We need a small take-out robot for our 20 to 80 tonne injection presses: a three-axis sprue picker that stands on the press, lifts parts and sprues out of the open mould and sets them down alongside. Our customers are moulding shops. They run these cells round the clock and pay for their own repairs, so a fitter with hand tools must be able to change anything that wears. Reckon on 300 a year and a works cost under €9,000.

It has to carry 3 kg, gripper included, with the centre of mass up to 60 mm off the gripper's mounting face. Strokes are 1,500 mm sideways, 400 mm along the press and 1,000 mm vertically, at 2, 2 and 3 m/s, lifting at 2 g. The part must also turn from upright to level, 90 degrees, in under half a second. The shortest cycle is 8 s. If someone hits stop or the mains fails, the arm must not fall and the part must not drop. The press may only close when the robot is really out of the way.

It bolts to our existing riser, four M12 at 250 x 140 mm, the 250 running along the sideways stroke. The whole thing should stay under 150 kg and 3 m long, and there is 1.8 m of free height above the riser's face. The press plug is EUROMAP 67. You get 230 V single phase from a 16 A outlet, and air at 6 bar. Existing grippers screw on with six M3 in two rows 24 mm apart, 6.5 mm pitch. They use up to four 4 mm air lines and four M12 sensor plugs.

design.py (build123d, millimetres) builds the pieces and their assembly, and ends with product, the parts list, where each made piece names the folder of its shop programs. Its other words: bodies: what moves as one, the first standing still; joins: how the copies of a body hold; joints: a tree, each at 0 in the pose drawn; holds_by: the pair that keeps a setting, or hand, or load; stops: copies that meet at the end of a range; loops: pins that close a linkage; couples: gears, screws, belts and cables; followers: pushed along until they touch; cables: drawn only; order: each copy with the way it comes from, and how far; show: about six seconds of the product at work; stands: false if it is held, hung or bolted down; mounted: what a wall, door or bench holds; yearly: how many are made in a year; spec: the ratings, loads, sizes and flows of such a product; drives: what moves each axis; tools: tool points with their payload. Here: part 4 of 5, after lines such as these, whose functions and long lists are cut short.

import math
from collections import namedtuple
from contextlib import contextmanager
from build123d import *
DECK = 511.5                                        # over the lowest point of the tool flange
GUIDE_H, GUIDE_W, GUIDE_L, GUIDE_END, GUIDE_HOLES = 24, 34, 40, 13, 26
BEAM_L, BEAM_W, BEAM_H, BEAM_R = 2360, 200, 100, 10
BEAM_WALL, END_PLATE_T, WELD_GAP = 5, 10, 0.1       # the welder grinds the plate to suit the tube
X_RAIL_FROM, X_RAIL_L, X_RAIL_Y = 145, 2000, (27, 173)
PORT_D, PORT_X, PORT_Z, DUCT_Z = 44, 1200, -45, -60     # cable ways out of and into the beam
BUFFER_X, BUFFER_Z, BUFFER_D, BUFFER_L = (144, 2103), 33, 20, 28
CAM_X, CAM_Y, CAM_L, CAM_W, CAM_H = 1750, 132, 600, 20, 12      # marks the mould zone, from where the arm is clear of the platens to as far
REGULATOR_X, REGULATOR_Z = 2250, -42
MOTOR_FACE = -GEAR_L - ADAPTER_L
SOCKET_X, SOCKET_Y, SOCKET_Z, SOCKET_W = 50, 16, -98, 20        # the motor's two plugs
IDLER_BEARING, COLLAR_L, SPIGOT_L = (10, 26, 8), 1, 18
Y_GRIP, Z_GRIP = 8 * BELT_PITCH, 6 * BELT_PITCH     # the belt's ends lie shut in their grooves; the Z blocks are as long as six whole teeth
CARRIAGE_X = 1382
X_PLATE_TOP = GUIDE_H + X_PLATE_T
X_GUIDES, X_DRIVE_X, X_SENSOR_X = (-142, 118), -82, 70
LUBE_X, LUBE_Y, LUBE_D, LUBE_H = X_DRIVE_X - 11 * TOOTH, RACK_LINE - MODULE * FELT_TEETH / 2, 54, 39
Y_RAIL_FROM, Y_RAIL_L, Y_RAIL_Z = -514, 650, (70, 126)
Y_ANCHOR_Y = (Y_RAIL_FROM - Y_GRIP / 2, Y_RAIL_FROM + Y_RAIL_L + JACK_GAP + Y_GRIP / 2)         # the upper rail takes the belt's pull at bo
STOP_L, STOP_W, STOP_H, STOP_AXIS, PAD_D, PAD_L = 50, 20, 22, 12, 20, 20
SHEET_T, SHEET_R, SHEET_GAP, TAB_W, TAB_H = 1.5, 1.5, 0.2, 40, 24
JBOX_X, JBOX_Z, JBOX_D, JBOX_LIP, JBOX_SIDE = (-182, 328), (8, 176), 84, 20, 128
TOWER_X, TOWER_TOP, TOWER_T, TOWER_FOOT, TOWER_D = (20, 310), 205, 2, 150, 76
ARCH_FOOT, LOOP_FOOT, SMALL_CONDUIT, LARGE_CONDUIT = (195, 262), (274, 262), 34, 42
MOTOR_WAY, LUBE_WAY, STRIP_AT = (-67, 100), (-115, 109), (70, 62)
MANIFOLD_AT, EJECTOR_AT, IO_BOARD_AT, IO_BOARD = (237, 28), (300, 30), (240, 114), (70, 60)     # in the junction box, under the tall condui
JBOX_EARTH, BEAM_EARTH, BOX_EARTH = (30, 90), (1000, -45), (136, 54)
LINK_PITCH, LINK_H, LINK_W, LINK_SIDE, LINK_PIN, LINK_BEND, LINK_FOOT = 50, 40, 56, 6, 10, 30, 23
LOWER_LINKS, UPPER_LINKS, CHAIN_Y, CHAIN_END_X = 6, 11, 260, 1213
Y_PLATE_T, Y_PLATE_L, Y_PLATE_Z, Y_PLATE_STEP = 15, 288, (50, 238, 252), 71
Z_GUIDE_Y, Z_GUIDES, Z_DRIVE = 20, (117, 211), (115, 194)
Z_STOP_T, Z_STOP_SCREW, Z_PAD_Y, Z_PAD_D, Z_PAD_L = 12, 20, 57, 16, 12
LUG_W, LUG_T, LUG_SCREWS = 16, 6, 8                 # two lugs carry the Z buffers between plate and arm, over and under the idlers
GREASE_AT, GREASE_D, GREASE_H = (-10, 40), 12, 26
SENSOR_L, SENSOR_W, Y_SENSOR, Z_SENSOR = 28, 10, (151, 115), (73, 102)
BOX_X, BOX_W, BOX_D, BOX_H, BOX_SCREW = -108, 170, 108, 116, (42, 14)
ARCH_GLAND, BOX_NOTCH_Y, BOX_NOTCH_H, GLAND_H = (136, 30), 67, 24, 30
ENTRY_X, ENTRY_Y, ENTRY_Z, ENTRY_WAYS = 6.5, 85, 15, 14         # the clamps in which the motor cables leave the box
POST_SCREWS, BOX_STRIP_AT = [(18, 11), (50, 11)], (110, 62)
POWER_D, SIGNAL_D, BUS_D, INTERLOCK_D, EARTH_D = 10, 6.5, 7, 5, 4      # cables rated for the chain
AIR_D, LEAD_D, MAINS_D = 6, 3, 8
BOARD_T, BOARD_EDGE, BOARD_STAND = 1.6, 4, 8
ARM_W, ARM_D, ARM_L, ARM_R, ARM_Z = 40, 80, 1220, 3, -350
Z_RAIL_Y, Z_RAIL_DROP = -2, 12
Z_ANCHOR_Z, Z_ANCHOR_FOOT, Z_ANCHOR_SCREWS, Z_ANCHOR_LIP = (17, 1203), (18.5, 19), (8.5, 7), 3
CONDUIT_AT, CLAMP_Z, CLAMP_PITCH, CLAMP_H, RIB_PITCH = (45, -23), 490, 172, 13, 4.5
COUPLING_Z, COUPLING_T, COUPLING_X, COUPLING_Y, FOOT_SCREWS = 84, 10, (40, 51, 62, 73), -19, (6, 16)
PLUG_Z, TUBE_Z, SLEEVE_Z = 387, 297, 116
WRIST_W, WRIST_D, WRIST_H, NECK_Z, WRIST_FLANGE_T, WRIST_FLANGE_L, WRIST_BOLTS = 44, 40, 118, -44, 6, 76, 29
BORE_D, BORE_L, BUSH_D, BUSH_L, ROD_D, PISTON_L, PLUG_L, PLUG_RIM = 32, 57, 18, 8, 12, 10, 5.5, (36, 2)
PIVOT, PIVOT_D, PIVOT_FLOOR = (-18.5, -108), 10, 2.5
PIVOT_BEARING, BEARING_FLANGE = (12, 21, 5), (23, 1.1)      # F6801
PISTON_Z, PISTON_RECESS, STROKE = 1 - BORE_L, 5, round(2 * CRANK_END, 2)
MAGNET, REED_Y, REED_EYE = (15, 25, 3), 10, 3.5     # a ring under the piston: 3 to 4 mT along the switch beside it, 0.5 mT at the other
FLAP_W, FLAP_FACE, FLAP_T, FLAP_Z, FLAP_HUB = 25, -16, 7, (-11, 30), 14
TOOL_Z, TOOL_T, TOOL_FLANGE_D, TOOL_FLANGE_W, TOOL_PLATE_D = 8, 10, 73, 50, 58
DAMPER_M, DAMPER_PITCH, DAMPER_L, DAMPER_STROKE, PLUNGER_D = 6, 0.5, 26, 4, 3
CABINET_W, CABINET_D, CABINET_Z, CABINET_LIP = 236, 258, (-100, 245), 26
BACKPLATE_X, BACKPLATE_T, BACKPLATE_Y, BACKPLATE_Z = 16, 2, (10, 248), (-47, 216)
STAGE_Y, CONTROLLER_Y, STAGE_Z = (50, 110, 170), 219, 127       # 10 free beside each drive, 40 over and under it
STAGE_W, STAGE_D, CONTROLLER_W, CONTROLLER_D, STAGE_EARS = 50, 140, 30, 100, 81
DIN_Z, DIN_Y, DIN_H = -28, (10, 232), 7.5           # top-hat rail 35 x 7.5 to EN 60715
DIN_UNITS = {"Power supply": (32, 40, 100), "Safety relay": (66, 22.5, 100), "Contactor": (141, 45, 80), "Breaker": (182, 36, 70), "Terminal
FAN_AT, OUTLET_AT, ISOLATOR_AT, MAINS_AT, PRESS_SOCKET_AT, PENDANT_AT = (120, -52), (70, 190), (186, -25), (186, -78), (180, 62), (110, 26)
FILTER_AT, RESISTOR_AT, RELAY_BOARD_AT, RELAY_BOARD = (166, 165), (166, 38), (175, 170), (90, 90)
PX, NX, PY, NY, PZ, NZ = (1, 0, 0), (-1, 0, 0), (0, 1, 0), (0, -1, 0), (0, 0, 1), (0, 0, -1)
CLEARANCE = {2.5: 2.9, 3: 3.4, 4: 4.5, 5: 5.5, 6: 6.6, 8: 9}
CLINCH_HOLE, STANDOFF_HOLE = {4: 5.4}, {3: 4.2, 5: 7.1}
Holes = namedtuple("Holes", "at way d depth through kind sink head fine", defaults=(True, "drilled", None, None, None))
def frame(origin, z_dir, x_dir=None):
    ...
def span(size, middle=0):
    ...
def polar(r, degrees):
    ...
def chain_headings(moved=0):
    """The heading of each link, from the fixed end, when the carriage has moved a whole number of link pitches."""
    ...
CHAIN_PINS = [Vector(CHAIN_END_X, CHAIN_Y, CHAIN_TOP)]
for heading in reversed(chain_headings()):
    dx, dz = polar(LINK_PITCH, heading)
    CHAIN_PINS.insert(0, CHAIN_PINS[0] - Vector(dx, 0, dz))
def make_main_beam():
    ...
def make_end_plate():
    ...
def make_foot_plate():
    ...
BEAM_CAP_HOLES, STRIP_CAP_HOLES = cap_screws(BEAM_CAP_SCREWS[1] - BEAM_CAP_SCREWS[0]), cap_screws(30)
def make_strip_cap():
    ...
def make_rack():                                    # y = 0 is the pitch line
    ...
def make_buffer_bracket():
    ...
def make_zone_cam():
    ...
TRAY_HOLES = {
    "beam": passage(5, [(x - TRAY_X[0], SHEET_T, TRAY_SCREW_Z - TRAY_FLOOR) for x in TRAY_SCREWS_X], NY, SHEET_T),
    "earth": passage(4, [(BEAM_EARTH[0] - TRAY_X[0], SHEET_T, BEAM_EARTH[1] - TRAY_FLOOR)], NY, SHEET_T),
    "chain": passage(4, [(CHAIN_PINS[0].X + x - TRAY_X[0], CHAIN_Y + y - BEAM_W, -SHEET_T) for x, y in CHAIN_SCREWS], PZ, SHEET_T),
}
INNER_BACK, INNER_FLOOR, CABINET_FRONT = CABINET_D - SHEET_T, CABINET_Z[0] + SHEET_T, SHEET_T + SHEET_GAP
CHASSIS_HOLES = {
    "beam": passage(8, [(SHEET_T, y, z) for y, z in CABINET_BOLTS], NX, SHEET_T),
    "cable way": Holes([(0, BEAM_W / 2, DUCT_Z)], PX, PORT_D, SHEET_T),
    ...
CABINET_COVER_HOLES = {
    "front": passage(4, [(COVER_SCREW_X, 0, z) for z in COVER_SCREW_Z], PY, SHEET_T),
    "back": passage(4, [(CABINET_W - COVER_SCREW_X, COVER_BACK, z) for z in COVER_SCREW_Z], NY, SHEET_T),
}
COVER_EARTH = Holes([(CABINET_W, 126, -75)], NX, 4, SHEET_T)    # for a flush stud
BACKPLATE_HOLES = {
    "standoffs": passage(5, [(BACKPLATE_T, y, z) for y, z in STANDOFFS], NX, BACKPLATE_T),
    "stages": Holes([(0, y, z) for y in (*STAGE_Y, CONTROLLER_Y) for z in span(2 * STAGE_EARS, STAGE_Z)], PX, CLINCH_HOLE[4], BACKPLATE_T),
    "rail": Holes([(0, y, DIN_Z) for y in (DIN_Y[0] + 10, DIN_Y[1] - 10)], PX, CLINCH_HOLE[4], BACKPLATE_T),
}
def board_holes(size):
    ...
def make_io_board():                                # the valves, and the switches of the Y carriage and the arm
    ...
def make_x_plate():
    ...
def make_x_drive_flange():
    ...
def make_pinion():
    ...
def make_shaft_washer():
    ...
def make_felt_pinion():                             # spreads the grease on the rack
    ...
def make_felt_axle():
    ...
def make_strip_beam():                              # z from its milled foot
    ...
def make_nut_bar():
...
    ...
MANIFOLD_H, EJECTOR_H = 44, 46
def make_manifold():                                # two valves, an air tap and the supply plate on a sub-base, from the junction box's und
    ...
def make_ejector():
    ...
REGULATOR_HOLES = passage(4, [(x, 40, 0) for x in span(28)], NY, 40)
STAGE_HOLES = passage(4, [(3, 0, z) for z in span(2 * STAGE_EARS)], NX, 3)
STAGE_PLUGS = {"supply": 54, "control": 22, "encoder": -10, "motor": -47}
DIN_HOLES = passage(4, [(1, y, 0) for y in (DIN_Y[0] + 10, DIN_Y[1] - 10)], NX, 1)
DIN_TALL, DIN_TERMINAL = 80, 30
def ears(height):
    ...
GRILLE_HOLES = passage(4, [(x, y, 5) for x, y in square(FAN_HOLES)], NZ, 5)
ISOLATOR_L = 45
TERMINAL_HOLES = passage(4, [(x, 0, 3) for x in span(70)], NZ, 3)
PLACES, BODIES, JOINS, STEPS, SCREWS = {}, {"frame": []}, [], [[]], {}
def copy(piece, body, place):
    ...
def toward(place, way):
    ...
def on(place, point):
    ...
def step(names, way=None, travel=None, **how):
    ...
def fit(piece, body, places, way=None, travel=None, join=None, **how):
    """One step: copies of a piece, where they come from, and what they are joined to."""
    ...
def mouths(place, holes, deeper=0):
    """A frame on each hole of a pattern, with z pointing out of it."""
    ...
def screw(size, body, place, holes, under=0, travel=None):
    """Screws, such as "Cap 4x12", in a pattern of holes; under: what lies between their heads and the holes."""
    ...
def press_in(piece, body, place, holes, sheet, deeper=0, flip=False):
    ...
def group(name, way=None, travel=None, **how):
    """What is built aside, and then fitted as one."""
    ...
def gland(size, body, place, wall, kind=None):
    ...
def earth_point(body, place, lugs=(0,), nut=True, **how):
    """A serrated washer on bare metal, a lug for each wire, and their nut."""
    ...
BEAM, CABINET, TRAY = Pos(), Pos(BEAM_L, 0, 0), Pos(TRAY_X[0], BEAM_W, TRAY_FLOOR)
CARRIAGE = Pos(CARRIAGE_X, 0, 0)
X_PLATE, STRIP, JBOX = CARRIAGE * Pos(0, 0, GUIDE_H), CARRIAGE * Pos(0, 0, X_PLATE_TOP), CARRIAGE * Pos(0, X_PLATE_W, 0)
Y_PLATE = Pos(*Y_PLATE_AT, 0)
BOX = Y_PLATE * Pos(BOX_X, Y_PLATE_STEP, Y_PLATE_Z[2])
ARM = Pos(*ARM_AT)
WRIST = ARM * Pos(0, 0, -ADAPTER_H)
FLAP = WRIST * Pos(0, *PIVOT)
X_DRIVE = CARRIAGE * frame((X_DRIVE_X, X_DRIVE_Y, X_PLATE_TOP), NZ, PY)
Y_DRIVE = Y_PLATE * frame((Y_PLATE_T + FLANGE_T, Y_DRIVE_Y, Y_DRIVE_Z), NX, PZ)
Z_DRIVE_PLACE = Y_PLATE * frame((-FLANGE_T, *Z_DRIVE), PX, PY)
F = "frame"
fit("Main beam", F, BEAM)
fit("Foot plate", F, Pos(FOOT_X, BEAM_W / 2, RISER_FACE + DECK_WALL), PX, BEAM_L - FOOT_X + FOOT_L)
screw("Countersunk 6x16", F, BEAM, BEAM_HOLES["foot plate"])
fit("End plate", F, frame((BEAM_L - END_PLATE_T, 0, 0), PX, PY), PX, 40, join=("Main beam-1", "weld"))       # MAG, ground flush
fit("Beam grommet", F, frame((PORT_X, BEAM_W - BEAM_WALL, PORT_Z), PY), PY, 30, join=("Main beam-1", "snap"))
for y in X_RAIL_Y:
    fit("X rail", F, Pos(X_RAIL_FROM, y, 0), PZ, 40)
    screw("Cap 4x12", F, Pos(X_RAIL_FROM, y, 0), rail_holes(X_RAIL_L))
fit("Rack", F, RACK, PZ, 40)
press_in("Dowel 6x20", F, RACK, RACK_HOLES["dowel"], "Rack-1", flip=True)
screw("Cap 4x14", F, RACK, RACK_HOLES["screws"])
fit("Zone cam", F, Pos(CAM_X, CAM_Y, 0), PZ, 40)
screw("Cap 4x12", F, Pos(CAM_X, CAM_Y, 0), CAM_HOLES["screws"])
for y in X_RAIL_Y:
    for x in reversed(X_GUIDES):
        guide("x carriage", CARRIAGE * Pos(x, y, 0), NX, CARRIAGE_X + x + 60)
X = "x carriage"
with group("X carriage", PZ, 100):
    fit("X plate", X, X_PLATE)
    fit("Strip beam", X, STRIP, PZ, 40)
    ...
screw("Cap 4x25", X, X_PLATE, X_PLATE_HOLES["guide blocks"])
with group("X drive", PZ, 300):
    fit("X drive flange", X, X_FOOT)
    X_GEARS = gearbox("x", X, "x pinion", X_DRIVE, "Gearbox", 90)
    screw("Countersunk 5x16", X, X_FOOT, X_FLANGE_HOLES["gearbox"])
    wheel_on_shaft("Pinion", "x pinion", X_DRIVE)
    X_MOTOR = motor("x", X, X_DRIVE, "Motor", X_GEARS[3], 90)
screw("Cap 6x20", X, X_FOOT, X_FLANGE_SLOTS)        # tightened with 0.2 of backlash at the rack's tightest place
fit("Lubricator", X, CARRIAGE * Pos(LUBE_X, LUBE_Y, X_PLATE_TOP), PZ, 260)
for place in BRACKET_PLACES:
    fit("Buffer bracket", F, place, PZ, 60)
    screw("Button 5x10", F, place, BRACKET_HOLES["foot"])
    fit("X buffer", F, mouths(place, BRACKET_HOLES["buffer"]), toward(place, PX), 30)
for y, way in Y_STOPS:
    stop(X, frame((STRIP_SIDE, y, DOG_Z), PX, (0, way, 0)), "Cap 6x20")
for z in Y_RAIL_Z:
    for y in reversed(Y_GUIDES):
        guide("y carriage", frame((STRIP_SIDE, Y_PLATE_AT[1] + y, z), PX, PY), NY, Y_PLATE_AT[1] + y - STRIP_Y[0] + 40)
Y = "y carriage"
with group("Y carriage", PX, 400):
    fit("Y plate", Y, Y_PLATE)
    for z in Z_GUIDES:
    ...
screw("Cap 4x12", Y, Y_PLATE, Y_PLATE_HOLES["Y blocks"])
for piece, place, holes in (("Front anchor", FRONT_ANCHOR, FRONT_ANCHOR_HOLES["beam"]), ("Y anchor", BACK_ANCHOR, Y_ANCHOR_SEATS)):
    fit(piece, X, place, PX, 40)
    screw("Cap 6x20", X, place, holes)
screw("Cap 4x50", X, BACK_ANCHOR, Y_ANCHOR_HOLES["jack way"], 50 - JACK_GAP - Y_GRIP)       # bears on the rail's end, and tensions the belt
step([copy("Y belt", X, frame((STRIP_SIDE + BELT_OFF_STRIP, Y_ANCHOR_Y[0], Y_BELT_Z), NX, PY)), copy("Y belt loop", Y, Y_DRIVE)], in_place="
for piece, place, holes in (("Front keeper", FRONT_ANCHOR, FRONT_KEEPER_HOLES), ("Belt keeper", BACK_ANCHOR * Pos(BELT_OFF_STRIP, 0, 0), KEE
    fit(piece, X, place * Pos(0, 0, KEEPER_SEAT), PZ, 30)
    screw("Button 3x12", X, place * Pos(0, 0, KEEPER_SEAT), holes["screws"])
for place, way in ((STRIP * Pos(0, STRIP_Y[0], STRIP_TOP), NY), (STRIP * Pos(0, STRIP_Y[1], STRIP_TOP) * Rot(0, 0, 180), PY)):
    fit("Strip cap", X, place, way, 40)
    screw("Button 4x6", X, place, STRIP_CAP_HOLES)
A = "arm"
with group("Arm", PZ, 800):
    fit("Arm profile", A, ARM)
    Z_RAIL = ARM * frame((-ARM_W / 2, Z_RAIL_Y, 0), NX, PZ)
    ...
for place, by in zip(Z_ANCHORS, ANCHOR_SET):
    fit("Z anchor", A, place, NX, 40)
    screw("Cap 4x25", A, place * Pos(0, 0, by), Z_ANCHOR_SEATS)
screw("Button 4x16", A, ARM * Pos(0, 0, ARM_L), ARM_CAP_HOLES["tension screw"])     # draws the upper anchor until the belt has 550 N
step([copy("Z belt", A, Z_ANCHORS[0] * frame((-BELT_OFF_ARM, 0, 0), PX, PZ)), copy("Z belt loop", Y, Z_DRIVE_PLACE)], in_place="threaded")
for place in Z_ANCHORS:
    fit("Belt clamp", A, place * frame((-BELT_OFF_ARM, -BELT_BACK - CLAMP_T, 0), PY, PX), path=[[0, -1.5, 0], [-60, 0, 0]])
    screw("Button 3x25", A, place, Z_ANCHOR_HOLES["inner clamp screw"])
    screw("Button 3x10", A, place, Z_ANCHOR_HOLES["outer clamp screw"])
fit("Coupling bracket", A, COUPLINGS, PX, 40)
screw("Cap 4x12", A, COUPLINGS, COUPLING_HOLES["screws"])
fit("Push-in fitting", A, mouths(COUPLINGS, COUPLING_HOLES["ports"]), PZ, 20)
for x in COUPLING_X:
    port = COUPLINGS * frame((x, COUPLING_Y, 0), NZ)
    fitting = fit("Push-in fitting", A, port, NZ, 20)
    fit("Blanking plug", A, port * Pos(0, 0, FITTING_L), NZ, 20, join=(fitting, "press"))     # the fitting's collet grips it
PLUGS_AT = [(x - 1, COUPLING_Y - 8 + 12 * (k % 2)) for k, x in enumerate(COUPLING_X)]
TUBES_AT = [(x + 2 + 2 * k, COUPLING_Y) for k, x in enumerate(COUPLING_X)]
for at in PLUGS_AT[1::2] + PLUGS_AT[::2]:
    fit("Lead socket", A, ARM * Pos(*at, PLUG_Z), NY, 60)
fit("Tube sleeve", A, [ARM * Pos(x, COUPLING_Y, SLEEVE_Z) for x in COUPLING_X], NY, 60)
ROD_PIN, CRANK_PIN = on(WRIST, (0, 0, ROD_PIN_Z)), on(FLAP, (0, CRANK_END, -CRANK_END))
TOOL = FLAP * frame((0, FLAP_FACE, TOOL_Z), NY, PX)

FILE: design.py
with group("Wrist", NZ, 80):
    fit("Wrist body", A, WRIST)
    bush = WRIST * Pos(0, 0, -BORE_L - BUSH_L)
    with group("Rod bush", PZ, 70):
        fit("Rod bush", A, bush)
        fit("Rod seal", A, bush * Pos(0, 0, BUSH_L / 2), PZ, 10)
    JOINS.append(["Rod bush-1", "Wrist body-1", "press"])
    with group("Piston rod", NZ, 120):
        fit("Piston rod", "piston", Pos(ROD_PIN) * Pos(0, 0, -ROD_D / 2))
        fit("Wrist link", "wrist link", frame(CRANK_PIN, PX, ROD_PIN - CRANK_PIN), NZ, 40)
        fit("Dowel 5x12", "piston", frame(ROD_PIN - Vector(ROD_D / 2, 0, 0), PX), PX, 40, join=("Piston rod-1", "press"))
    piston = WRIST * Pos(0, 0, PISTON_Z)
    with group("Piston", PZ, 120):
        fit("Piston", "piston", piston)
        fit("Magnet", "piston", piston, NZ, 20, join=("Piston-1", "glue"))
        fit("Guide ring", "piston", piston * Pos(0, 0, GUIDE_RING_Z), in_place="opened")
        fit("Piston seal", "piston", piston * Pos(0, 0, PISTON_SEAL_Z), PZ, 20)
    JOINS.append(["Piston-1", "Piston rod-1", "glue"])      # anaerobic compound seals the seat, so that no air passes the screw
    screw("Countersunk 6x16", "piston", piston, Holes([(0, 0, PISTON_L)], NZ, CLEARANCE[6], PISTON_L), travel=80)
    with group("Cylinder plug", PZ, 30):
        fit("Cylinder plug", A, WRIST)
        fit("Cylinder seal", A, WRIST * Pos(0, 0, -PLUG_L / 2), NZ, 20)
    fit("Wrist adapter", A, ARM, PZ, 30)
    screw("Button 6x16", A, WRIST, WRIST_HOLES["front bolt"])
    screw("Cap 6x16", A, WRIST, WRIST_HOLES["back bolt"])
    with group("Flap", NZ, 80):
        fit("Flap", "flap", FLAP)
        for way in (PX, NX):
            seat_at = FLAP * frame(Vector(way) * (FLAP_W / 2 - PIVOT_BEARING[2]), way)
            rings = step([copy("Pivot bearing outer", "flap", seat_at), copy("Pivot bearing inner", A, seat_at)], way, 20)
            spacer = fit("Pivot spacer", A, seat_at * Pos(0, 0, SLEEVE_L), way, 20, join=(rings[1], "press"))
            JOINS += [[rings[0], "Flap-1", "press"], [spacer, "Pivot pin-1", "glue"]]       # a sliding fit, with light retaining compound
    fit("Pivot pin", A, FLAP * frame((PIVOT_FLOOR - WRIST_W / 2, 0, 0), PX), PX, 60)
    screw("Button 5x10", A, WRIST, WRIST_HOLES["pivot screw"])
    fit("Dowel 5x24", "flap", frame(CRANK_PIN - Vector(12, 0, 0), PX), PX, 40, join=("Flap-1", "press"))       # below the body, where its far ear can be backed up
    up_gap, down_gap = -FLAP_FACE - PIVOT[0] - WRIST_D / 2, -FLAP_FACE - LUG_R
    fit("Thin nut", A, mouths(WRIST, WRIST_HOLES["upright stop"]), NY, 20)
    UP_STOP = screw("Hexagon 4x20", A, WRIST, WRIST_HOLES["upright stop"], up_gap - 2.8)
    # 3 kg, 60 mm off the plate, arrives with 0.4 J; with the piston's work that is 1.1 J upright, and 1 J on each of the two level dampers
    DAMPERS = []
    for holes, gap, out in ((WRIST_HOLES["upright damper"], up_gap - 0.3, 0.3), (WRIST_HOLES["level dampers"], down_gap, DAMPER_STROKE)):
        for mouth in mouths(WRIST, holes):
            nose, body = mouth * Pos(0, 0, gap), f"damper {len(DAMPERS) + 1}"
            fit("Damper nut", A, mouth * Rot(0, 0, 30), toward(mouth, PZ), 20)
            names = step([copy("Damper", A, nose), copy("Damper plunger", body, nose * Pos(0, 0, out))], toward(mouth, PZ), 40)
            DAMPERS.append(dict(body=body, names=names, nose=nose, out=out))
    fit("Wrist cover", A, WRIST * Pos(0, WRIST_D / 2, 0), PY, 30)
    screw("Button 3x8", A, WRIST * Pos(0, WRIST_D / 2, 0), WRIST_COVER_HOLES)
    for port, switch in (("upper port", "upper switch"), ("lower port", "lower switch")):
        fit("Flow restrictor", A, mouths(WRIST, WRIST_HOLES[port]), PX, 30)
        reed = WRIST * frame(WRIST_HOLES[switch].at[0], PX, PZ)     # along the bore, as the magnet's field runs
        fit("Reed switch", A, reed, PX, 30)
        screw("Cap 2.5x8", A, reed, REED_HOLES)
    fit("Tool flange", "flap", TOOL, NY, 30)
    screw("Cap 4x12", "flap", TOOL, TOOL_FLANGE_HOLES["flap"])
    fit("Dowel 3x14", "flap", TOOL * Pos(0, 0, 2), NY, 30, join=("Tool flange-1", "press"))
    fit("Tool plate", "flap", TOOL * Pos(0, 0, TOOL_T), NY, 30)
    screw("Cap 4x14", "flap", TOOL * Pos(0, 0, TOOL_T), TOOL_PLATE_HOLES["screws"])
screw("Button 6x16", A, ARM, ARM_HOLES["adapter front"])
screw("Button 6x16", A, ARM, ARM_HOLES["adapter back"])

# 6. Terminal box
BOX_TERMINALS = BOX * frame((BOX_STRIP_AT[0], BOX_D - SHEET_T - 2, BOX_STRIP_AT[1]), NY, NX)
ENTRIES = [BOX * Pos(ENTRY_X, ENTRY_Y, SHEET_T), BOX * Pos(BOX_W - ENTRY_X, ENTRY_Y, SHEET_T) * Rot(0, 0, 180)]
with group("Terminal box", PZ, 700):
    fit("Terminal box", Y, BOX)
    for holes in ("left tab", "right tab", "terminals"):
        press_in("Clinch nut", Y, BOX, BOX_HOLES[holes], "Terminal box-1")
    press_in("Earth stud", Y, BOX, BOX_HOLES["earth"], "Terminal box-1", flip=True)
    BOX_LUG, = earth_point(Y, BOX * Pos(*BOX_EARTH, SHEET_T), (180,), way=PZ, travel=20)
    fit("Lead grommet", Y, [BOX * Pos(at) for at in BOX_HOLES["sensor leads"].at], NZ, 20, join=("Terminal box-1", "snap"))
    fit("Terminal strip", Y, BOX_TERMINALS, NY, 130)
    screw("Cap 4x8", Y, BOX_TERMINALS, TERMINAL_HOLES)
    fit("Box post", Y, BOX, NZ, 30)
    screw("Cap 4x12", Y, BOX, BOX_HOLES["post"])
    for place in ENTRIES:
        fit("Cable entry", Y, place, toward(place, NX), 30)
    screw("Button 3x8", Y, BOX, BOX_HOLES["cable entries"])
screw("Cap 5x10", Y, BOX, BOX_HOLES["carriage"])
gland("M32", Y, BOX * Pos(*ARCH_GLAND, BOX_H), SHEET_T, "Arch")
fit("Terminal cover", Y, BOX, path=[[0, -3, 0], [0, 0, 700]])
for holes in BOX_COVER_HOLES.values():
    screw("Button 4x6", Y, BOX, holes)

# 7. Junction box with the valves, tray and chain
VALVES, IO_PLACE = JBOX * Pos(0, 0, JBOX_Z[0]), JBOX * frame((IO_BOARD_AT[0], BOARD_STAND, IO_BOARD_AT[1]), PY, NX)
TERMINALS = JBOX * frame((STRIP_AT[0] + 40, SHEET_T + 2, STRIP_AT[1]), PY, PX)
with group("Junction box", PY, 120):
    fit("Junction box", X, JBOX)
    for holes in ("tower", "terminals", "cover"):
        press_in("Clinch nut", X, JBOX, JBOX_HOLES[holes], "Junction box-1")
    press_in("Earth stud", X, JBOX, JBOX_HOLES["earth"], "Junction box-1", flip=True)
    JBOX_LUGS = earth_point(X, JBOX * frame((JBOX_EARTH[0], SHEET_T, JBOX_EARTH[1]), PY, NX), (0, 90), way=PY, travel=20)
    fit("Terminal strip", X, TERMINALS, PY, 100)
    screw("Cap 4x8", X, TERMINALS, TERMINAL_HOLES)
    press_in("Board standoff", X, JBOX, JBOX_HOLES["board"], "Junction box-1", flip=True)
    fit("IO board", X, IO_PLACE, PY, 100)
    screw("Button 3x8", X, IO_PLACE, board_holes(IO_BOARD))
    for piece, size, holes in (("Valve manifold", "Button 4x8", "manifold"), ("Vacuum ejector", "Button 3x8", "ejector")):
        fit(piece, X, VALVES, path=[[0, 0, 24], [0, 100, 0]])
        screw(size, X, JBOX, JBOX_HOLES[holes])
    for place, way in ((JBOX * frame((MOTOR_WAY[0], 0, MOTOR_WAY[1]), PY), NY), *[(CARRIAGE * Pos(*foot, JBOX_Z[1] - SHEET_T), PZ) for foot in (ARCH_FOOT, LOOP_FOOT)]):
        fit("Box grommet", X, place, way, 20, join=("Junction box-1", "snap"))
    fit("Lead grommet", X, mouths(JBOX, JBOX_HOLES["sensor lead"], SHEET_T), NY, 20, join=("Junction box-1", "snap"))
    gland("M12", X, JBOX * frame((LUBE_WAY[0], 0, LUBE_WAY[1]), NY), SHEET_T)
    with group("Conduit bracket", PZ, 80):
        fit("Conduit bracket", X, JBOX)
        gland("M32", X, CARRIAGE * Pos(*ARCH_FOOT, TOWER_TOP), TOWER_T, "Arch")
        gland("M40", X, CARRIAGE * Pos(*LOOP_FOOT, TOWER_TOP), TOWER_T)
    screw("Button 4x6", X, JBOX, TOWER_HOLES["screws"])
screw("Cap 5x12", X, JBOX, JBOX_HOLES["carriage"])
fit("Chain tray", F, TRAY, PY, 120)
screw("Button 5x8", F, TRAY, TRAY_HOLES["beam"])
BEAM_LUG, = earth_point(F, TRAY * frame(TRAY_HOLES["earth"].at[0], PY, PZ), nut=False, way=PY, travel=20)
screw("Cap 4x8", F, TRAY, TRAY_HOLES["earth"], 1.3)
LINKS = [Pos(pin) * Rot(0, -heading, 0) for pin, heading in zip(CHAIN_PINS, chain_headings())]
FIXED_END = Pos(CHAIN_PINS[0]) * Rot(0, 180, 0)
step([copy("Chain fixed end", F, FIXED_END * Pos(-LINK_PITCH, 0, 0)), copy("Strain relief clamp", F, FIXED_END * Pos(-RELIEF_X, 0, 0))], PZ, 60)
screw("Button 4x8", F, TRAY, TRAY_HOLES["chain"])
step([copy("Chain moving end", X, Pos(CHAIN_PINS[-1])), copy("Strain relief clamp", X, Pos(CHAIN_PINS[-1]) * Pos(RELIEF_X, 0, 0))], NX, 100)
screw("Button 4x8", X, JBOX, JBOX_HOLES["chain"])
for k, place in enumerate(LINKS, 1):
    fit("Chain link", f"chain {k}", place, in_place="opened")
fit("Junction cover", X, JBOX, PY, 120)
screw("Button 4x6", X, JBOX, JBOX_COVER_HOLES)
fit("Filter regulator", F, Pos(REGULATOR_X, BEAM_W, REGULATOR_Z), PY, 60)
screw("Cap 4x45", F, Pos(REGULATOR_X, BEAM_W, REGULATOR_Z), REGULATOR_HOLES)
fit("Beam cap", F, Pos(0, BEAM_W / 2, 0) * Rot(0, 0, -90), NX, 40)
screw("Button 4x6", F, Pos(0, BEAM_W / 2, 0) * Rot(0, 0, -90), BEAM_CAP_HOLES)

# 8. Cabinet
BACKPLATE = CABINET * Pos(BACKPLATE_X, 0, 0)
PANEL = BACKPLATE * Pos(BACKPLATE_T, 0, 0)
RELAY_PLACE = CABINET * frame((RELAY_BOARD_AT[0], CABINET_D - BOARD_STAND, RELAY_BOARD_AT[1]), NY, PX)


def through_back(at, inward=True):
    return CABINET * frame((at[0], INNER_BACK if inward else CABINET_D, at[1]), NY if inward else PY, PX)


with group("Cabinet", PX, 100):
    fit("Cabinet chassis", F, CABINET)
    fit("Cabinet grommet", F, CABINET * frame(CHASSIS_HOLES["cable way"].at[0], PX), NX, 20, join=("Cabinet chassis-1", "snap"))
    for holes in ("cover front", "cover back", "floor", "outlet screws"):
        press_in("Clinch nut", F, CABINET, CHASSIS_HOLES[holes], "Cabinet chassis-1")
    press_in("Earth stud", F, CABINET, CHASSIS_HOLES["earth"], "Cabinet chassis-1", flip=True)
    press_in("Backplate standoff", F, CABINET, CHASSIS_HOLES["backplate"], "Cabinet chassis-1", flip=True)
    press_in("Board standoff", F, CABINET, CHASSIS_HOLES["board"], "Cabinet chassis-1", flip=True)
    fit("Relay board", F, RELAY_PLACE, NY, 280)
    screw("Button 3x8", F, RELAY_PLACE, board_holes(RELAY_BOARD))
screw("Button 8x12", F, CABINET, CHASSIS_HOLES["beam"])
CHASSIS_LUG, = earth_point(F, CABINET * Pos(CHASSIS_HOLES["earth"].at[0]) * Pos(0, 0, SHEET_T), path=[[0, 0, 14], [0, -20, 0], [230, 0, 0]])
for piece, at in (("Mains filter", FILTER_AT), ("Braking resistor", RESISTOR_AT)):
    place = CABINET * Pos(*at, INNER_FLOOR + 2)
    fit(piece, F, place, PX, 220)
    screw("Button 4x6", F, place, ears(2))
with group("Backplate", path=[[14, 0, 0], [0, -300, 0]]):
    fit("Backplate", F, BACKPLATE)
    for holes in ("stages", "rail"):
        press_in("Clinch nut", F, BACKPLATE, BACKPLATE_HOLES[holes], "Backplate-1")
    for piece, y in (*[("Servo stage", y) for y in STAGE_Y], ("Controller", CONTROLLER_Y)):
        fit(piece, F, PANEL * Pos(0, y, STAGE_Z), PX, 40)
        screw("Button 4x8", F, PANEL * Pos(0, y, STAGE_Z), STAGE_HOLES)
    fit("DIN rail", F, PANEL * Pos(0, 0, DIN_Z), PX, 40)
    screw("Button 4x6", F, PANEL * Pos(0, 0, DIN_Z), DIN_HOLES)
    for piece, (y, _, _) in DIN_UNITS.items():
        fit(piece, F, PANEL * Pos(DIN_H, y, DIN_Z), PX, 160, join=("DIN rail-1", "snap"))
screw("Button 5x10", F, BACKPLATE, BACKPLATE_HOLES["standoffs"])
fit("Fan", F, through_back(FAN_AT), path=[[0, -6, 0], [220, 0, 0]])
fit("Fan filter", F, through_back(FAN_AT, False), PY, 30)
screw("Button 4x16", F, through_back(FAN_AT, False), GRILLE_HOLES)
fit("Fan filter", F, through_back(OUTLET_AT, False), PY, 30)
screw("Button 4x10", F, through_back(OUTLET_AT, False), GRILLE_HOLES)
fit("Isolator", F, through_back(ISOLATOR_AT), path=[[0, -30, 0], [120, 0, 0]])
screw("Button 4x10", F, CABINET, CHASSIS_HOLES["isolator screws"])
fit("Pendant socket", F, through_back(PENDANT_AT, False), PY, 30)
fit("M25 lock nut", F, through_back(PENDANT_AT), path=[[0, -16, 0], [160, 0, 0]])
fit("Press socket", F, through_back(PRESS_SOCKET_AT), path=[[0, -26, 0], [120, 0, 0]])
screw("Button 4x8", F, CABINET, CHASSIS_HOLES["press socket"])
gland("M16", F, through_back(MAINS_AT, False), SHEET_T)
fit("Edge seal", F, [CABINET * Pos(0, 0, z) for z in span(CABINET_Z[1] - CABINET_Z[0] - SHEET_T, sum(CABINET_Z) / 2)], PX, 250, join=("Cabinet chassis-1", "clamp"))
with group("Cabinet cover", PX, 260):
    fit("Cabinet cover", F, CABINET)
    press_in("Earth stud", F, CABINET, COVER_EARTH, "Cabinet cover-1", flip=True)
    COVER_LUG, = earth_point(F, CABINET * frame(COVER_EARTH.at[0], NX, PZ) * Pos(0, 0, SHEET_T), way=NX, travel=20)
for holes in CABINET_COVER_HOLES.values():
    screw("Button 4x8", F, CABINET, holes)


# ---------------------------------------------------------------- cables, tubes and conduits
# Mains, 230 V 10 A: gland, terminals, isolator, breaker C16, filter; from there to the 24 V supply, and through the contactor to the three servo drives.
#   Their DC links are joined, plus to plus and minus to minus, so the braking resistor on the X drive takes what any of the three gives back.
# Earth: from its terminal to the studs of chassis and cover, to beam and tray, and through the chain to the studs of junction box and terminal box;
#   by the rail to backplate and drives; and to each motor by a core of its power cable. The arm carries only 24 V.
# 24 V, 5 A, from the power supply: controller 0.7 A, safety relay 0.1 A, fan 0.1 A, relay board 0.3 A, Z brake 0.4 A, and the bus cable 1.2 A.
# Each motor (4.5 A, 13 A peak) has its own drive, an encoder cable, and a screened power cable of 4 x 0.75 + 2 x 0.5 mm2: U, V, W, earth,
#   and a pair that on Z feeds the brake from the drive's brake output.
# The bus cable (3 x 2 x 0.5 mm2) runs from the controller to the terminal strip (lubricator) and on to the I/O board beside it: valves, ejector, the arm's six leads
#   through the tall conduit, and the Y and Z switches through the short one, from the strip in the terminal box.
#   It carries 24 V, RS-485, the valves' 24 V, which the safety relay switches, and the Z switch's "arm up" back to the strip.
# The interlock cable (4 x 0.25 mm2) takes "arm up" and the zone switch from the strip to the relay board. "Mould area free" closes only while one of the two
#   is on, whatever the controller asks, and the controller reads both there.
# Stop: the pendant's button and enabling switch, and the press's stop and guard contacts, reach the safety relay from their sockets, on two channels each.
#   Its instant outputs tell controller and drives to brake, X and Y at peak current (from 2 m/s, in 80 and 90 mm) and Z at 2 g (from 3 m/s, in 230 mm), and cut the valves' 24 V; 0.3 s later the others drop
#   the contactor and safe torque off, and the Z brake closes (stop category 1). Without mains, each drive's brake relay shorts its motor.
#   The pendant's button also stops the press: two dry contacts of the safety relay go to A1/C1 and A2/C2 of the EUROMAP 67 socket.
# Air, 6 bar: shut-off valve, filter-regulator, chain, manifold; from there, through the tall conduit, two tubes go to the wrist and four to the tool couplings (gripper shut
#   and open, plain air, vacuum). Both valves stay where they are without current, and the ejector goes on sucking, so a stop neither swings the wrist nor drops the part.
CABLES = []
LEAD, TUBE, CONDUIT, PALE, EARTH_WIRE = "black rubber", "#232426 plastic", "#1b1c1e plastic", "#b9bbbd plastic", "#9bbf2a plastic"


def world(point):
    return [round(v, 3) for v in Vector(point) + Vector(0, 0, DECK)]


def run(body, radius, *corners):
    """Stations (body, place, direction) along straights that are joined by arcs."""
    points = [Vector(c) for c in corners]
    ways = [(b - a).normalized() for a, b in zip(points, points[1:])]
    stations = [(body, points[0], ways[0])]
    for before, at, after, u, v in zip(points, points[1:], points[2:], ways, ways[1:]):
        room = [(at - p).length * (0.95 if p in (points[0], points[-1]) else 0.49) for p in (before, after)]
        back = min(max(radius * math.tan(math.radians(u.get_angle(v) / 2)), 4), *room)
        stations += [(body, at - u * back, u), (body, at + v * back, v)]
    return [*stations, (body, points[-1], ways[-1])]


def arch(*points):
    """Stations of a conduit that leaves upward and arrives downward."""
    places = [Vector(p) for _, p in points]
    ways = [((b - at).normalized() + (at - a).normalized()).normalized() for a, at, b in zip(places, places[1:], places[2:])]
    return list(zip([body for body, _ in points], places, [Vector(PZ), *ways, Vector(NZ)]))


def beside(stations, side, u, v):
    """The lane that lies u toward side, and v across that, of a bundle's middle."""
    side, last, lane = Vector(side), stations[0][2], []
    for body, at, way in stations:
        side, last = side - (last + way) * (way.dot(side) / (1 + last.dot(way))), way
        lane.append((body, at + side * u + way.cross(side) * v, way))
    return lane


def cable(d, stations, finish=LEAD):
    CABLES.append({"d": d, "finish": finish, "through": [[body, world(at), [round(c, 4) for c in way]] for body, at, way in stations]})


def wire(d, body, *corners, finish=LEAD):
    cable(d, run(body, 4 * d, *corners), finish)


def ahead(station, by):
    return station[1] + station[2] * by


def onto(d, lane, gap, *corners):
    """From the first corner into a lane, which it meets in line."""
    return run(lane[0][0], 4 * d, *corners, ahead(lane[0], -gap), lane[0][1])[:-1] + lane


def off(d, lane, gap, *corners):
    return lane + run(lane[-1][0], 4 * d, lane[-1][1], ahead(lane[-1], gap), *corners)[1:]


def port(place, point, way, by):
    """A terminal, and the first corner of the wire that leaves it."""
    return [on(place, point), on(place, Vector(point) + Vector(way) * by)]


def stage_port(y, plug, by=40):
    return port(PANEL, ((CONTROLLER_D if y == CONTROLLER_Y else STAGE_D) + 12, y, STAGE_Z + STAGE_PLUGS[plug]), PX, by)


def din_port(unit, end, aside=0, out=160):
    y, _, depth = DIN_UNITS[unit]
    return port(PANEL, (DIN_H + depth - 14, y + aside, DIN_Z + end * DIN_TERMINAL), PX, out - depth)


IO_PLUGS = {"bus": (29, -4), "valves": (-19, -24), "ejector": (-5, -24), "y switch": (7, -24), "z switch": (18, -24), **{k: (11 * (k % 3) - 2, 16 + 8 * (k // 3)) for k in range(6)}}
RELAY_PLUGS = {"supply": (-28, -36), "controller": (0, 35), "press": (10, -35), "interlock": (26, 35)}


def io_port(plug, by=30):
    return port(IO_PLACE, (*IO_PLUGS[plug], BOARD_T), PZ, by)


def relay_port(plug):
    return port(RELAY_PLACE, (*RELAY_PLUGS[plug], BOARD_T), PZ, 30)


def lug_port(lug, by):
    return port(lug, (0, 16, 2), PY, by)


def motor_port(place, side, way, by):
    return port(place, Vector(SOCKET_X, side * SOCKET_Y, MOTOR_FACE + SOCKET_Z) + Vector(way) * SOCKET_W / 2, way, by)[::-1]


def terminal(k, end, by=25, strip=TERMINALS):
    return port(strip, (7 * k - 24.5, -12 * end, 10), (0, -end, 0), by)


def valve_port(k, z, by=22):
    return port(VALVES, (MANIFOLD_AT[0] + 12 * k - 18, MANIFOLD_AT[1] + 23, z), PY, by)


# In the cabinet
BACK = CABINET * Pos(0, INNER_BACK, 0)


def socket_port(at, aside, depth, by):
    return port(BACK, (at[0] + aside[0], -depth, at[1] + aside[1]), NY, by)


def via(*points):
    return [on(CABINET, point) for point in points]


for d, one, other in (
        (MAINS_D, socket_port(MAINS_AT, (0, 0), -25, 78), din_port("Terminal row", -1, -4, 90)),
        (5, din_port("Terminal row", -1, 10, 80) + via((100, 200, -45)), socket_port(ISOLATOR_AT, (-12, -10), ISOLATOR_L, 22)),
        (5, socket_port(ISOLATOR_AT, (-4, 14), ISOLATOR_L, 30), din_port("Breaker", 1, out=110)),
        (5, din_port("Breaker", -1, -8, 92), port(CABINET, (FILTER_AT[0] - 46, FILTER_AT[1] - 16, INNER_FLOOR + 10), NX, 17)),
        (5, port(CABINET, (FILTER_AT[0] + 30, FILTER_AT[1] - 14, INNER_FLOOR + 38), PZ, 62), din_port("Contactor", 1, 10, 120)),
        (4, din_port("Contactor", 1, -4, 150), din_port("Power supply", 1, -12, 150)),
        (5, din_port("Contactor", -1, -14, 104) + via((128, 127, -20), (225, 127, -20)), stage_port(STAGE_Y[2], "supply", 55)),
        *[(5, stage_port(a, "supply", 26), stage_port(b, "supply", 26)) for a, b in zip(STAGE_Y, STAGE_Y[1:])],
        *[(5, stage_port(a, "supply", 40), stage_port(b, "supply", 40)) for a, b in zip(STAGE_Y, STAGE_Y[1:])],                 # the common DC link
        *[(4, stage_port(a, "control", 20), stage_port(b, "control", 60 if b == CONTROLLER_Y else 20)) for a, b in zip(STAGE_Y, (*STAGE_Y[1:], CONTROLLER_Y))],
        (4, port(CABINET, (RESISTOR_AT[0] + 30, RESISTOR_AT[1] - 10, INNER_FLOOR + 22), PZ, 20) + via((196, 28, 40)), stage_port(STAGE_Y[0], "supply", 56)),
        (3, din_port("Power supply", 1, 14, 122) + via((141, 46, 26), (141, CONTROLLER_Y + 8, 26)), stage_port(CONTROLLER_Y, "supply", 14)),
        (3, din_port("Power supply", 1, 6, 130), din_port("Safety relay", 1, -7, 130)),
        (3, din_port("Power supply", 1, -2, 136) + via((148, 30, 34), (148, 218, 34)), relay_port("supply")),
        (3, din_port("Power supply", -1, 14, 122) + via((141, 70, -36), (141, 200, -36)), socket_port(FAN_AT, (34, 16), 25, 14)),
        (3, din_port("Safety relay", 1, 7, 126), din_port("Contactor", 1, -16, 106)),                                           # delayed: the contactor's coil
        (3, din_port("Safety relay", 1, 0, 160) + via((182, 80, 30)), stage_port(STAGE_Y[0], "control", 14)),                   # delayed: safe torque off, on from drive to drive
        (4, din_port("Safety relay", 1, -3.5, 144) + via((160, 62, 34), (160, CONTROLLER_Y - 8, 34)), stage_port(CONTROLLER_Y, "control", 30)),     # instant: brake, and the valves' 24 V
        (4, din_port("Safety relay", -1, 5, 130) + via((150, 71, -12), (150, 180, -12)), socket_port(PRESS_SOCKET_AT, (-8, -20), 18, 34)),          # the press's stop and guard
        (4, din_port("Safety relay", -1, -5, 140) + via((160, 61, -4), (160, 176, -4)), socket_port(PRESS_SOCKET_AT, (8, -20), 18, 44)),           # the robot's stop, to the press
        (4, din_port("Safety relay", 1, 3.5, 116) + via((134, 70, 30), (110, 120, 34)), socket_port(PENDANT_AT, (0, -4), 12.5, 20)),           # the pendant's stop and enabling switch
        (4, stage_port(CONTROLLER_Y, "motor", 20) + via((152, CONTROLLER_Y, 42), (152, 180, 40), (114, 180, 32)), socket_port(PENDANT_AT, (4, 2), 12.5, 20)),
        (4, stage_port(CONTROLLER_Y, "control", 16), relay_port("controller")),
        (5, relay_port("press"), socket_port(PRESS_SOCKET_AT, (6, 15), 18, 22))):
    wire(d, F, *one, *other[::-1])
EARTH_ROW = [port(PANEL, (x, DIN_UNITS["Terminal row"][0] + y, DIN_Z - DIN_TALL / 2), NZ, 16)[::-1] for x, y in ((14, 0), (22, -9), (22, 9), (30, 0))]
wire(EARTH_D, F, *lug_port(CHASSIS_LUG, 40), *EARTH_ROW[0], finish=EARTH_WIRE)
wire(EARTH_D, F, *lug_port(COVER_LUG, 12), *via((231, 202, -90), (90, 202, -90)), *EARTH_ROW[3], finish=EARTH_WIRE)

# Through the beam, the chain and the short conduit
CHAIN_WAY = [(F, CHAIN_PINS[0] + Vector(55, 0, 0), Vector(NX)),
             *[(f"chain {k}", (a + b) / 2, (b - a).normalized()) for k, (a, b) in enumerate(zip(CHAIN_PINS, CHAIN_PINS[1:]), 1)],
             (X, CHAIN_PINS[-1] + Vector(65, 0, 0), Vector(PX))]
BEAM_WAY = run(F, 48, (BEAM_L + 30, BEAM_W / 2, DUCT_Z), (PORT_X + 300, BEAM_W / 2, DUCT_Z), (PORT_X + 150, BEAM_W / 2, PORT_Z), (PORT_X, BEAM_W / 2, PORT_Z),
               (PORT_X, CHAIN_Y, PORT_Z), (PORT_X - 70, CHAIN_Y, PORT_Z))
ARCH_TOP = on(BOX, (*ARCH_GLAND, BOX_H + GLAND_H))
ARCH_BASE = on(CARRIAGE, (*ARCH_FOOT, TOWER_TOP + GLAND_H))
SHORT_WAY = arch((X, ARCH_BASE), (X, ARCH_BASE + Vector(0, -2, 260)), (X, (1569, 215, 620)), (X, (1545, 70, 662)), (Y, (1493, -230, 585)), (Y, (1475, -322, 478)), (Y, ARCH_TOP))
cable(SMALL_CONDUIT, SHORT_WAY, CONDUIT)

def from_cabinet(name, *corners):
    """From a plug in the cabinet to the chain's moving end."""
    line = LINES[name]
    way = beside(BEAM_WAY, PY, *line.beam) + beside(CHAIN_WAY, PY, *line.chain)
    return onto(line.d, way, corners[-1].X - way[0][1].X, *corners)


def short_lane(name):
    return beside([(X, ARCH_BASE - Vector(0, 0, 70), Vector(PZ)), *SHORT_WAY, (Y, ARCH_TOP - Vector(0, 0, 40), Vector(NZ))], PX, *LINES[name].arch)


def up_the_conduit(name, way):
    lane = short_lane(name)
    low = ahead(lane[0], -45)
    return way + onto(LINES[name].d, lane, 45, way[-1][1], ahead(way[-1], 60), low - Vector(110, 0, 0))[1:]


def from_drive(axis, plug):
    return from_cabinet(f"{axis} {plug}", *stage_port(STAGE_Y["xyz".index(axis)], plug, {"motor": 44, "encoder": 28}[plug]))


for plug, side, drop in (("motor", -1, 15), ("encoder", 1, 6)):
    d, way, socket = LINES["x " + plug].d, from_drive("x", plug), motor_port(X_DRIVE, side, PX, 42)
    x, z, turn = CARRIAGE_X + MOTOR_WAY[0] + 5 * side, MOTOR_WAY[1], ahead(way[-1], 125 - 15 * side)
    cable(d, off(d, way, 125 - 15 * side, (turn.X, turn.Y + 30, z - drop), (x, turn.Y + 30, z), (x, socket[0].Y, z), *socket))
NOTCH, WAY_Y = on(BOX, (0, ENTRY_Y, ENTRY_Z)), ENTRY_WAYS / 2
for plug, side in (("motor", 1), ("encoder", -1)):
    d, way, y = LINES["y " + plug].d, up_the_conduit("y " + plug, from_drive("y", plug)), side * WAY_Y
    cable(d, off(d, way, 24, NOTCH + Vector(BOX_W - 48, y, 0), NOTCH + Vector(BOX_W + 32, y, 0), *motor_port(Y_DRIVE, side, PZ, 50)))
for plug, side, loop in (("motor", -1, (50, 250)), ("encoder", 1, (30, 256))):
    d, way, y = LINES["z " + plug].d, up_the_conduit("z " + plug, from_drive("z", plug)), side * WAY_Y
    socket = motor_port(Z_DRIVE_PLACE, side, NZ, loop[0])
    cable(d, off(d, way, 40, NOTCH + Vector(100, y, 0), NOTCH + Vector(-20, y, 0), (socket[0].X, NOTCH.Y + y, loop[1]), *socket))
cable(BUS_D, off(BUS_D, from_cabinet("bus", *stage_port(CONTROLLER_Y, "encoder", 70)), 130, *terminal(2, 1, 45)[::-1]))
wire(BUS_D, X, *terminal(6, 1, 36), *io_port("bus", 26)[::-1])
cable(INTERLOCK_D, off(INTERLOCK_D, from_cabinet("interlock", *relay_port("interlock"), *via((222, 190, 60))), 150, *terminal(4, 1, 50)[::-1]))
cable(EARTH_D, off(EARTH_D, from_cabinet("earth", *EARTH_ROW[2][::-1], *via((116, 130, -86))), 90, *lug_port(JBOX_LUGS[0], 24)[::-1]), EARTH_WIRE)
cable(EARTH_D, off(EARTH_D, onto(EARTH_D, short_lane("earth"), 75, *lug_port(JBOX_LUGS[1], 20)), 70, *lug_port(BOX_LUG, 18)[::-1]), EARTH_WIRE)
BEAM_BOND = beside(BEAM_WAY[:-3], PY, -4, -8.5)
cable(EARTH_D, off(EARTH_D, onto(EARTH_D, BEAM_BOND, 70, *EARTH_ROW[1][::-1], *via((100, 124, -86))), 72, *lug_port(BEAM_LUG, 60)[::-1]), EARTH_WIRE)
AIR_OUT = Vector(REGULATOR_X - 20, BEAM_W + 20, REGULATOR_Z)
AIR_WAY = onto(AIR_D, beside(CHAIN_WAY, PY, *LINES["air"].chain), 250, AIR_OUT, (PORT_X + 250, AIR_OUT.Y, AIR_OUT.Z))
AIR_IN = port(VALVES, (MANIFOLD_AT[0] + 18, MANIFOLD_AT[1], MANIFOLD_H), PZ, 26)[::-1]
cable(AIR_D, off(AIR_D, AIR_WAY, 200, on(VALVES, (ARCH_FOOT[0], 68, 80)), *AIR_IN), "#2a62b8 plastic")

# On the carriages
wire(LEAD_D, X, *port(CARRIAGE, (X_SENSOR_X, CAM_Y + SENSOR_L / 2, GUIDE_H - SENSOR_W / 2), PY, 90), *terminal(0, -1, 12)[::-1])
wire(4, X, *terminal(0, 1, 35), on(JBOX, (LUBE_WAY[0], 30, LUBE_WAY[1])), on(JBOX, (LUBE_WAY[0], -70, LUBE_WAY[1])),
     *port(CARRIAGE, (LUBE_X, LUBE_Y, X_PLATE_TOP + LUBE_H + 4), PZ, 24)[::-1], finish=PALE)
wire(LEAD_D, Y, *port(Z_STOP, (*GREASE_AT, -4), NZ, 7), on(Z_STOP, (GREASE_AT[0] - 18, GREASE_AT[1], -23)), *port(Y_PLATE, (-12, Z_GUIDE_Y, Z_GUIDES[1]), NX, 16)[::-1], finish=PALE)
Y_LEAD_WAY, Z_LEAD_WAY = (on(BOX, at) for at in BOX_HOLES["sensor leads"].at)
wire(LEAD_D, Y, on(Y_PLATE, (0, *Y_SENSOR)), (Y_LEAD_WAY.X, Y_LEAD_WAY.Y, Y_SENSOR[1]), Y_LEAD_WAY + Vector(0, 0, 36), *terminal(3, -1, 14, BOX_TERMINALS)[::-1])
wire(LEAD_D, Y, *port(Y_PLATE, (Y_PLATE_T + SENSOR_W / 2, Z_SENSOR[0], Z_SENSOR[1] - SENSOR_L / 2), NZ, 14), (Z_LEAD_WAY.X, Z_LEAD_WAY.Y, Z_SENSOR[1] - SENSOR_L), Z_LEAD_WAY + Vector(0, 0, 40),
     *terminal(0, -1, 14, BOX_TERMINALS)[::-1])
for name, k in (("y switch", 3), ("z switch", 0)):
    cable(LEAD_D, off(LEAD_D, onto(LEAD_D, short_lane(name), 75, *io_port(name, 22)), 16, *terminal(k, 1, 16, BOX_TERMINALS)[::-1]))
wire(4, X, *valve_port(3, 38, 16), *io_port("valves", 40)[::-1])
wire(LEAD_D, X, *port(VALVES, (EJECTOR_AT[0], EJECTOR_AT[1] + 25, 38), PY, 14), *io_port("ejector", 30)[::-1])
wire(TUBE_D, X, *port(VALVES, (MANIFOLD_AT[0] - 6, MANIFOLD_AT[1] + 12, MANIFOLD_H), PZ, 20), *port(VALVES, (EJECTOR_AT[0], EJECTOR_AT[1] + 12, EJECTOR_H), PZ, 18)[::-1], finish=TUBE)

# From the junction box, behind the short conduit, over the arm's top and down its side. The loop is 1600 long; with the arm right up and forward it needs 1500
LOOP_BASE, LOOP_END = on(CARRIAGE, (*LOOP_FOOT, TOWER_TOP + GLAND_H)), on(ARM, (*CONDUIT_AT, CONDUIT_Z[1]))
TALL_WAY = arch((X, LOOP_BASE), (X, LOOP_BASE + Vector(0, 2, 90)), (X, (1646, 300, 518)), (X, (1635, 330, 678)), (X, (1627, 330, 798)), (X, (1619, 290, 906)), (Y, (1602, 130, 1021)),
                (Y, (1586, -130, 996)), (A, (1560, -306, 876)), (A, (1548, -402, 762)), (A, LOOP_END))
cable(LARGE_CONDUIT, TALL_WAY, CONDUIT)


def tall_lane(k):
    return beside([(X, LOOP_BASE - Vector(0, 0, 70), Vector(PZ)), *TALL_WAY, (A, on(ARM, (*CONDUIT_AT, CONDUIT_Z[0] - 2)), Vector(NZ))], PX, *polar(9, 30 * k))


def down_the_arm(*places):
    return [on(ARM, at) for at in places]


for k, (x, plug, tube) in enumerate(zip(COUPLING_X, PLUGS_AT, TUBES_AT)):
    source = valve_port(1 + k // 2, 26 + 10 * (k % 2)) if k < 3 else port(VALVES, (EJECTOR_AT[0], EJECTOR_AT[1] + 25, 24), PY, 20)
    cable(TUBE_D, off(TUBE_D, onto(TUBE_D, tall_lane(2 * k), 50, *source), 10, *down_the_arm(
        (tube[0], -3, PLUG_Z + 35), (tube[0], -3, PLUG_Z - 30), (*tube, TUBE_Z + 32), (*tube, TUBE_Z - 20), (x, COUPLING_Y, SLEEVE_Z + 45), (x, COUPLING_Y, COUPLING_Z + COUPLING_T + 3))), TUBE)
    cable(LEAD_D, off(LEAD_D, onto(LEAD_D, tall_lane(2 * k + 1), 26, *io_port(k, 28)), 10, *down_the_arm(
        (*plug, PLUG_Z + 45), (*plug, PLUG_Z))))
for k, (name, pass_by) in enumerate((("upper", []), ("lower", [(33, 10, -5), (33, 10, -28)]))):
    tube, lead = [(ARM_W / 2 + 3, 26 + 4.5 * k + 8 * n) for n in (0, 1)]
    restrictor = port(WRIST, Vector(WRIST_HOLES[name + " port"].at[0]) + Vector(5, 0, 4.5), PZ, 16 - 9 * k)
    cable(TUBE_D, off(TUBE_D, onto(TUBE_D, tall_lane(8 + 2 * k), 50, *valve_port(0, 26 + 10 * k)), 10,
                      *down_the_arm((*tube, PLUG_Z), (*tube, 40)), *[on(WRIST, at) for at in pass_by], *restrictor[::-1]), TUBE)
    reed = port(WRIST, Vector(WRIST_HOLES[name + " switch"].at[0]) + Vector(2.5, 3.5, -REED_EYE), PY, 14 + 6 * k)
    cable(LEAD_D, off(LEAD_D, onto(LEAD_D, tall_lane(9 + 2 * k), 26, *io_port(4 + k)), 10, *down_the_arm((*lead, PLUG_Z), (*lead, 10)), *reed[::-1]))


def placed(piece, shape):
    return [place * shape for place in PLACES[piece]]


def screws(piece):
    return placed(piece, make_screw(*SCREWS[piece]))


if __name__ == "__main__":
    assembly = Compound(children=[
        *placed("Main beam", make_main_beam()),  # Main beam
        *placed("End plate", make_end_plate()),  # End plate
        *placed("Foot plate", make_foot_plate()),  # Foot plate
        *placed("Beam grommet", make_grommet(PORT_D, BEAM_WALL)),  # Beam grommet
        *placed("X rail", make_rail(X_RAIL_L)),  # X rail
        *placed("Rack", make_rack()),  # Rack
        *placed("Dowel 6x20", make_dowel(6, 20)),  # Dowel 6x20
        *placed("Zone cam", make_zone_cam()),  # Zone cam
        *placed("Guide block", make_guide_block()),  # Guide block
        *placed("Guide end", make_guide_end()),  # Guide end
        *placed("X plate", make_x_plate()),  # X plate
        *placed("Strip beam", make_strip_beam()),  # Strip beam
        *placed("Nut bar", make_nut_bar()),  # Nut bar
        *placed("Dowel 6x24", make_dowel(6, 24)),  # Dowel 6x24
        *placed("X drive flange", make_x_drive_flange()),  # X drive flange
        *placed("Gearbox housing", make_gear_housing()),  # Gearbox housing
        *placed("Gearbox adapter", make_gear_adapter()),  # Gearbox adapter
        *placed("Gearbox output", make_gear_output()),  # Gearbox output
        *placed("Gearbox input", make_gear_input()),  # Gearbox input
        *placed("Pinion", make_pinion()),  # Pinion
        *placed("Shaft washer", make_shaft_washer()),  # Shaft washer
        *placed("Motor housing", make_motor_housing(False)),  # Motor housing
        *placed("Motor stator", make_motor_stator()),  # Motor stator
        *placed("Motor rotor", make_motor_rotor(False)),  # Motor rotor
        *placed("Motor encoder", make_motor_encoder()),  # Motor encoder
        *placed("Felt axle", make_felt_axle()),  # Felt axle
        *placed("Felt pinion", make_felt_pinion()),  # Felt pinion
        *placed("Clip", make_clip()),  # Clip
        *placed("Zone switch", make_sensor()),  # Zone switch
        *placed("Y rail", make_rail(Y_RAIL_L)),  # Y rail
        *placed("Lubricator", make_lubricator()),  # Lubricator
        *placed("Buffer bracket", make_buffer_bracket()),  # Buffer bracket
        *placed("X buffer", make_buffer(BUFFER_D, BUFFER_L, 6, 17)),  # X buffer
        *placed("Stop block", make_stop_block()),  # Stop block
        *placed("Small buffer", make_buffer(PAD_D, PAD_L, 6, 10)),  # Small buffer
        *placed("Y plate", make_y_plate()),  # Y plate
        *placed("Home switch", make_sensor()),  # Home switch
        *placed("Idler pin", make_idler_pin()),  # Idler pin
        *placed("Drive flange", make_drive_flange()),  # Drive flange
        *placed("Z gearbox housing", make_gear_housing()),  # Z gearbox housing
        *placed("Z gearbox adapter", make_gear_adapter()),  # Z gearbox adapter
        *placed("Z gearbox output", make_gear_output()),  # Z gearbox output
        *placed("Z gearbox input", make_gear_input()),  # Z gearbox input
        *placed("Pulley", make_pulley()),  # Pulley
        *placed("Idler", make_idler()),  # Idler
        *placed("Idler bearing outer", make_race(IDLER_BEARING, True)),  # Idler bearing outer
        *placed("Idler bearing inner", make_race(IDLER_BEARING, False)),  # Idler bearing inner
        *placed("Brake motor housing", make_motor_housing(True)),  # Brake motor housing
        *placed("Brake motor stator", make_motor_stator()),  # Brake motor stator
        *placed("Brake motor rotor", make_motor_rotor(True)),  # Brake motor rotor
        *placed("Brake", make_brake()),  # Brake
        *placed("Brake motor encoder", make_brake_encoder()),  # Brake motor encoder
        *placed("Z stop", make_z_stop()),  # Z stop
        *placed("Buffer lug", make_buffer_lug()),  # Buffer lug
        *placed("Z buffer", make_buffer(Z_PAD_D, Z_PAD_L, 5, LUG_T)),  # Z buffer
        *placed("Grease stick", make_grease_stick()),  # Grease stick
        *placed("Grease fitting", make_grease_fitting()),  # Grease fitting
        *placed("Y anchor", make_y_anchor()),  # Y anchor
        *placed("Front anchor", make_front_anchor()),  # Front anchor
        *placed("Front keeper", make_front_keeper()),  # Front keeper
        *placed("Y belt", make_belt_run(Y_ANCHOR_Y[1] - Y_ANCHOR_Y[0], Y_GRIP)),  # Y belt
        *placed("Y belt loop", make_belt_loop()),  # Y belt loop
        *placed("Belt keeper", make_belt_keeper()),  # Belt keeper
        *placed("Strip cap", make_strip_cap()),  # Strip cap
        *placed("Arm profile", make_arm_profile()),  # Arm profile
        *placed("Z rail", make_rail(ARM_L, Z_RAIL_DROP)),  # Z rail
        *placed("Arm cap", make_arm_cap()),  # Arm cap
        *placed("Conduit clamp", make_conduit_clamp()),  # Conduit clamp
        *placed("Arm conduit", make_conduit()),  # Arm conduit
        *placed("Z anchor", make_z_anchor()),  # Z anchor
        *placed("Z belt", make_belt_run(Z_ANCHOR_Z[1] - Z_ANCHOR_Z[0], Z_GRIP)),  # Z belt
        *placed("Z belt loop", make_belt_loop()),  # Z belt loop
        *placed("Belt clamp", make_belt_clamp()),  # Belt clamp
        *placed("Coupling bracket", make_coupling_bracket()),  # Coupling bracket
        *placed("Push-in fitting", make_fitting()),  # Push-in fitting
        *placed("Blanking plug", make_blanking_plug()),  # Blanking plug
        *placed("Lead socket", make_lead_socket()),  # Lead socket
        *placed("Tube sleeve", make_ring(TUBE_D + 0.1, 6, 26)),  # Tube sleeve
        *placed("Wrist body", make_wrist_body()),  # Wrist body
        *placed("Rod bush", make_rod_bush()),  # Rod bush
        *placed("Rod seal", make_o_ring(ROD_D, 1.5)),  # Rod seal
        *placed("Piston rod", make_piston_rod()),  # Piston rod
        *placed("Piston", make_piston()),  # Piston
        *placed("Magnet", make_ring(*MAGNET)),  # Magnet
        *placed("Guide ring", make_guide_ring()),  # Guide ring
        *placed("Piston seal", make_o_ring(PISTON_GROOVE_D - 0.1, SEAL_CORD)),  # Piston seal
        *placed("Cylinder seal", make_o_ring(PLUG_GROOVE_D, SEAL_CORD)),  # Cylinder seal
        *placed("Cylinder plug", make_cylinder_plug()),  # Cylinder plug
        *placed("Wrist adapter", make_wrist_adapter()),  # Wrist adapter
        *placed("Flap", make_flap()),  # Flap
        *placed("Pivot bearing outer", make_flanged_race()),  # Pivot bearing outer
        *placed("Pivot bearing inner", make_race(PIVOT_BEARING, False)),  # Pivot bearing inner
        *placed("Wrist link", make_wrist_link()),  # Wrist link
        *placed("Dowel 5x24", make_dowel(5, 24)),  # Dowel 5x24
        *placed("Pivot spacer", make_pivot_spacer()),  # Pivot spacer
        *placed("Pivot pin", make_pivot_pin()),  # Pivot pin
        *placed("Dowel 5x12", make_dowel(5, 12)),  # Dowel 5x12
        *placed("Thin nut", make_nut(4, 7, 2.2)),  # Thin nut
        *placed("Damper", make_damper()),  # Damper
        *placed("Damper plunger", make_plunger()),  # Damper plunger
        *placed("Damper nut", make_nut(DAMPER_M, 8, 2.5)),  # Damper nut
        *placed("Wrist cover", make_wrist_cover()),  # Wrist cover
        *placed("Flow restrictor", make_restrictor()),  # Flow restrictor
        *placed("Reed switch", make_reed_switch()),  # Reed switch
        *placed("Tool flange", make_tool_flange()),  # Tool flange
        *placed("Dowel 3x14", make_dowel(3, 14)),  # Dowel 3x14
        *placed("Tool plate", make_tool_plate()),  # Tool plate
        *placed("Terminal box", make_terminal_box()),  # Terminal box
        *placed("Clinch nut", make_clinch_nut()),  # Clinch nut
        *placed("Board standoff", make_ring(3, STANDOFF_HOLE[3], BOARD_STAND)),  # Board standoff
        *placed("Lead grommet", make_grommet(LEAD_GROMMET_D, SHEET_T)),  # Lead grommet
        *placed("IO board", make_io_board()),  # IO board
        *placed("Box post", make_box_post()),  # Box post
        *placed("Valve manifold", make_manifold()),  # Valve manifold
        *placed("Vacuum ejector", make_ejector()),  # Vacuum ejector
        *placed("Cable entry", make_cable_entry()),  # Cable entry
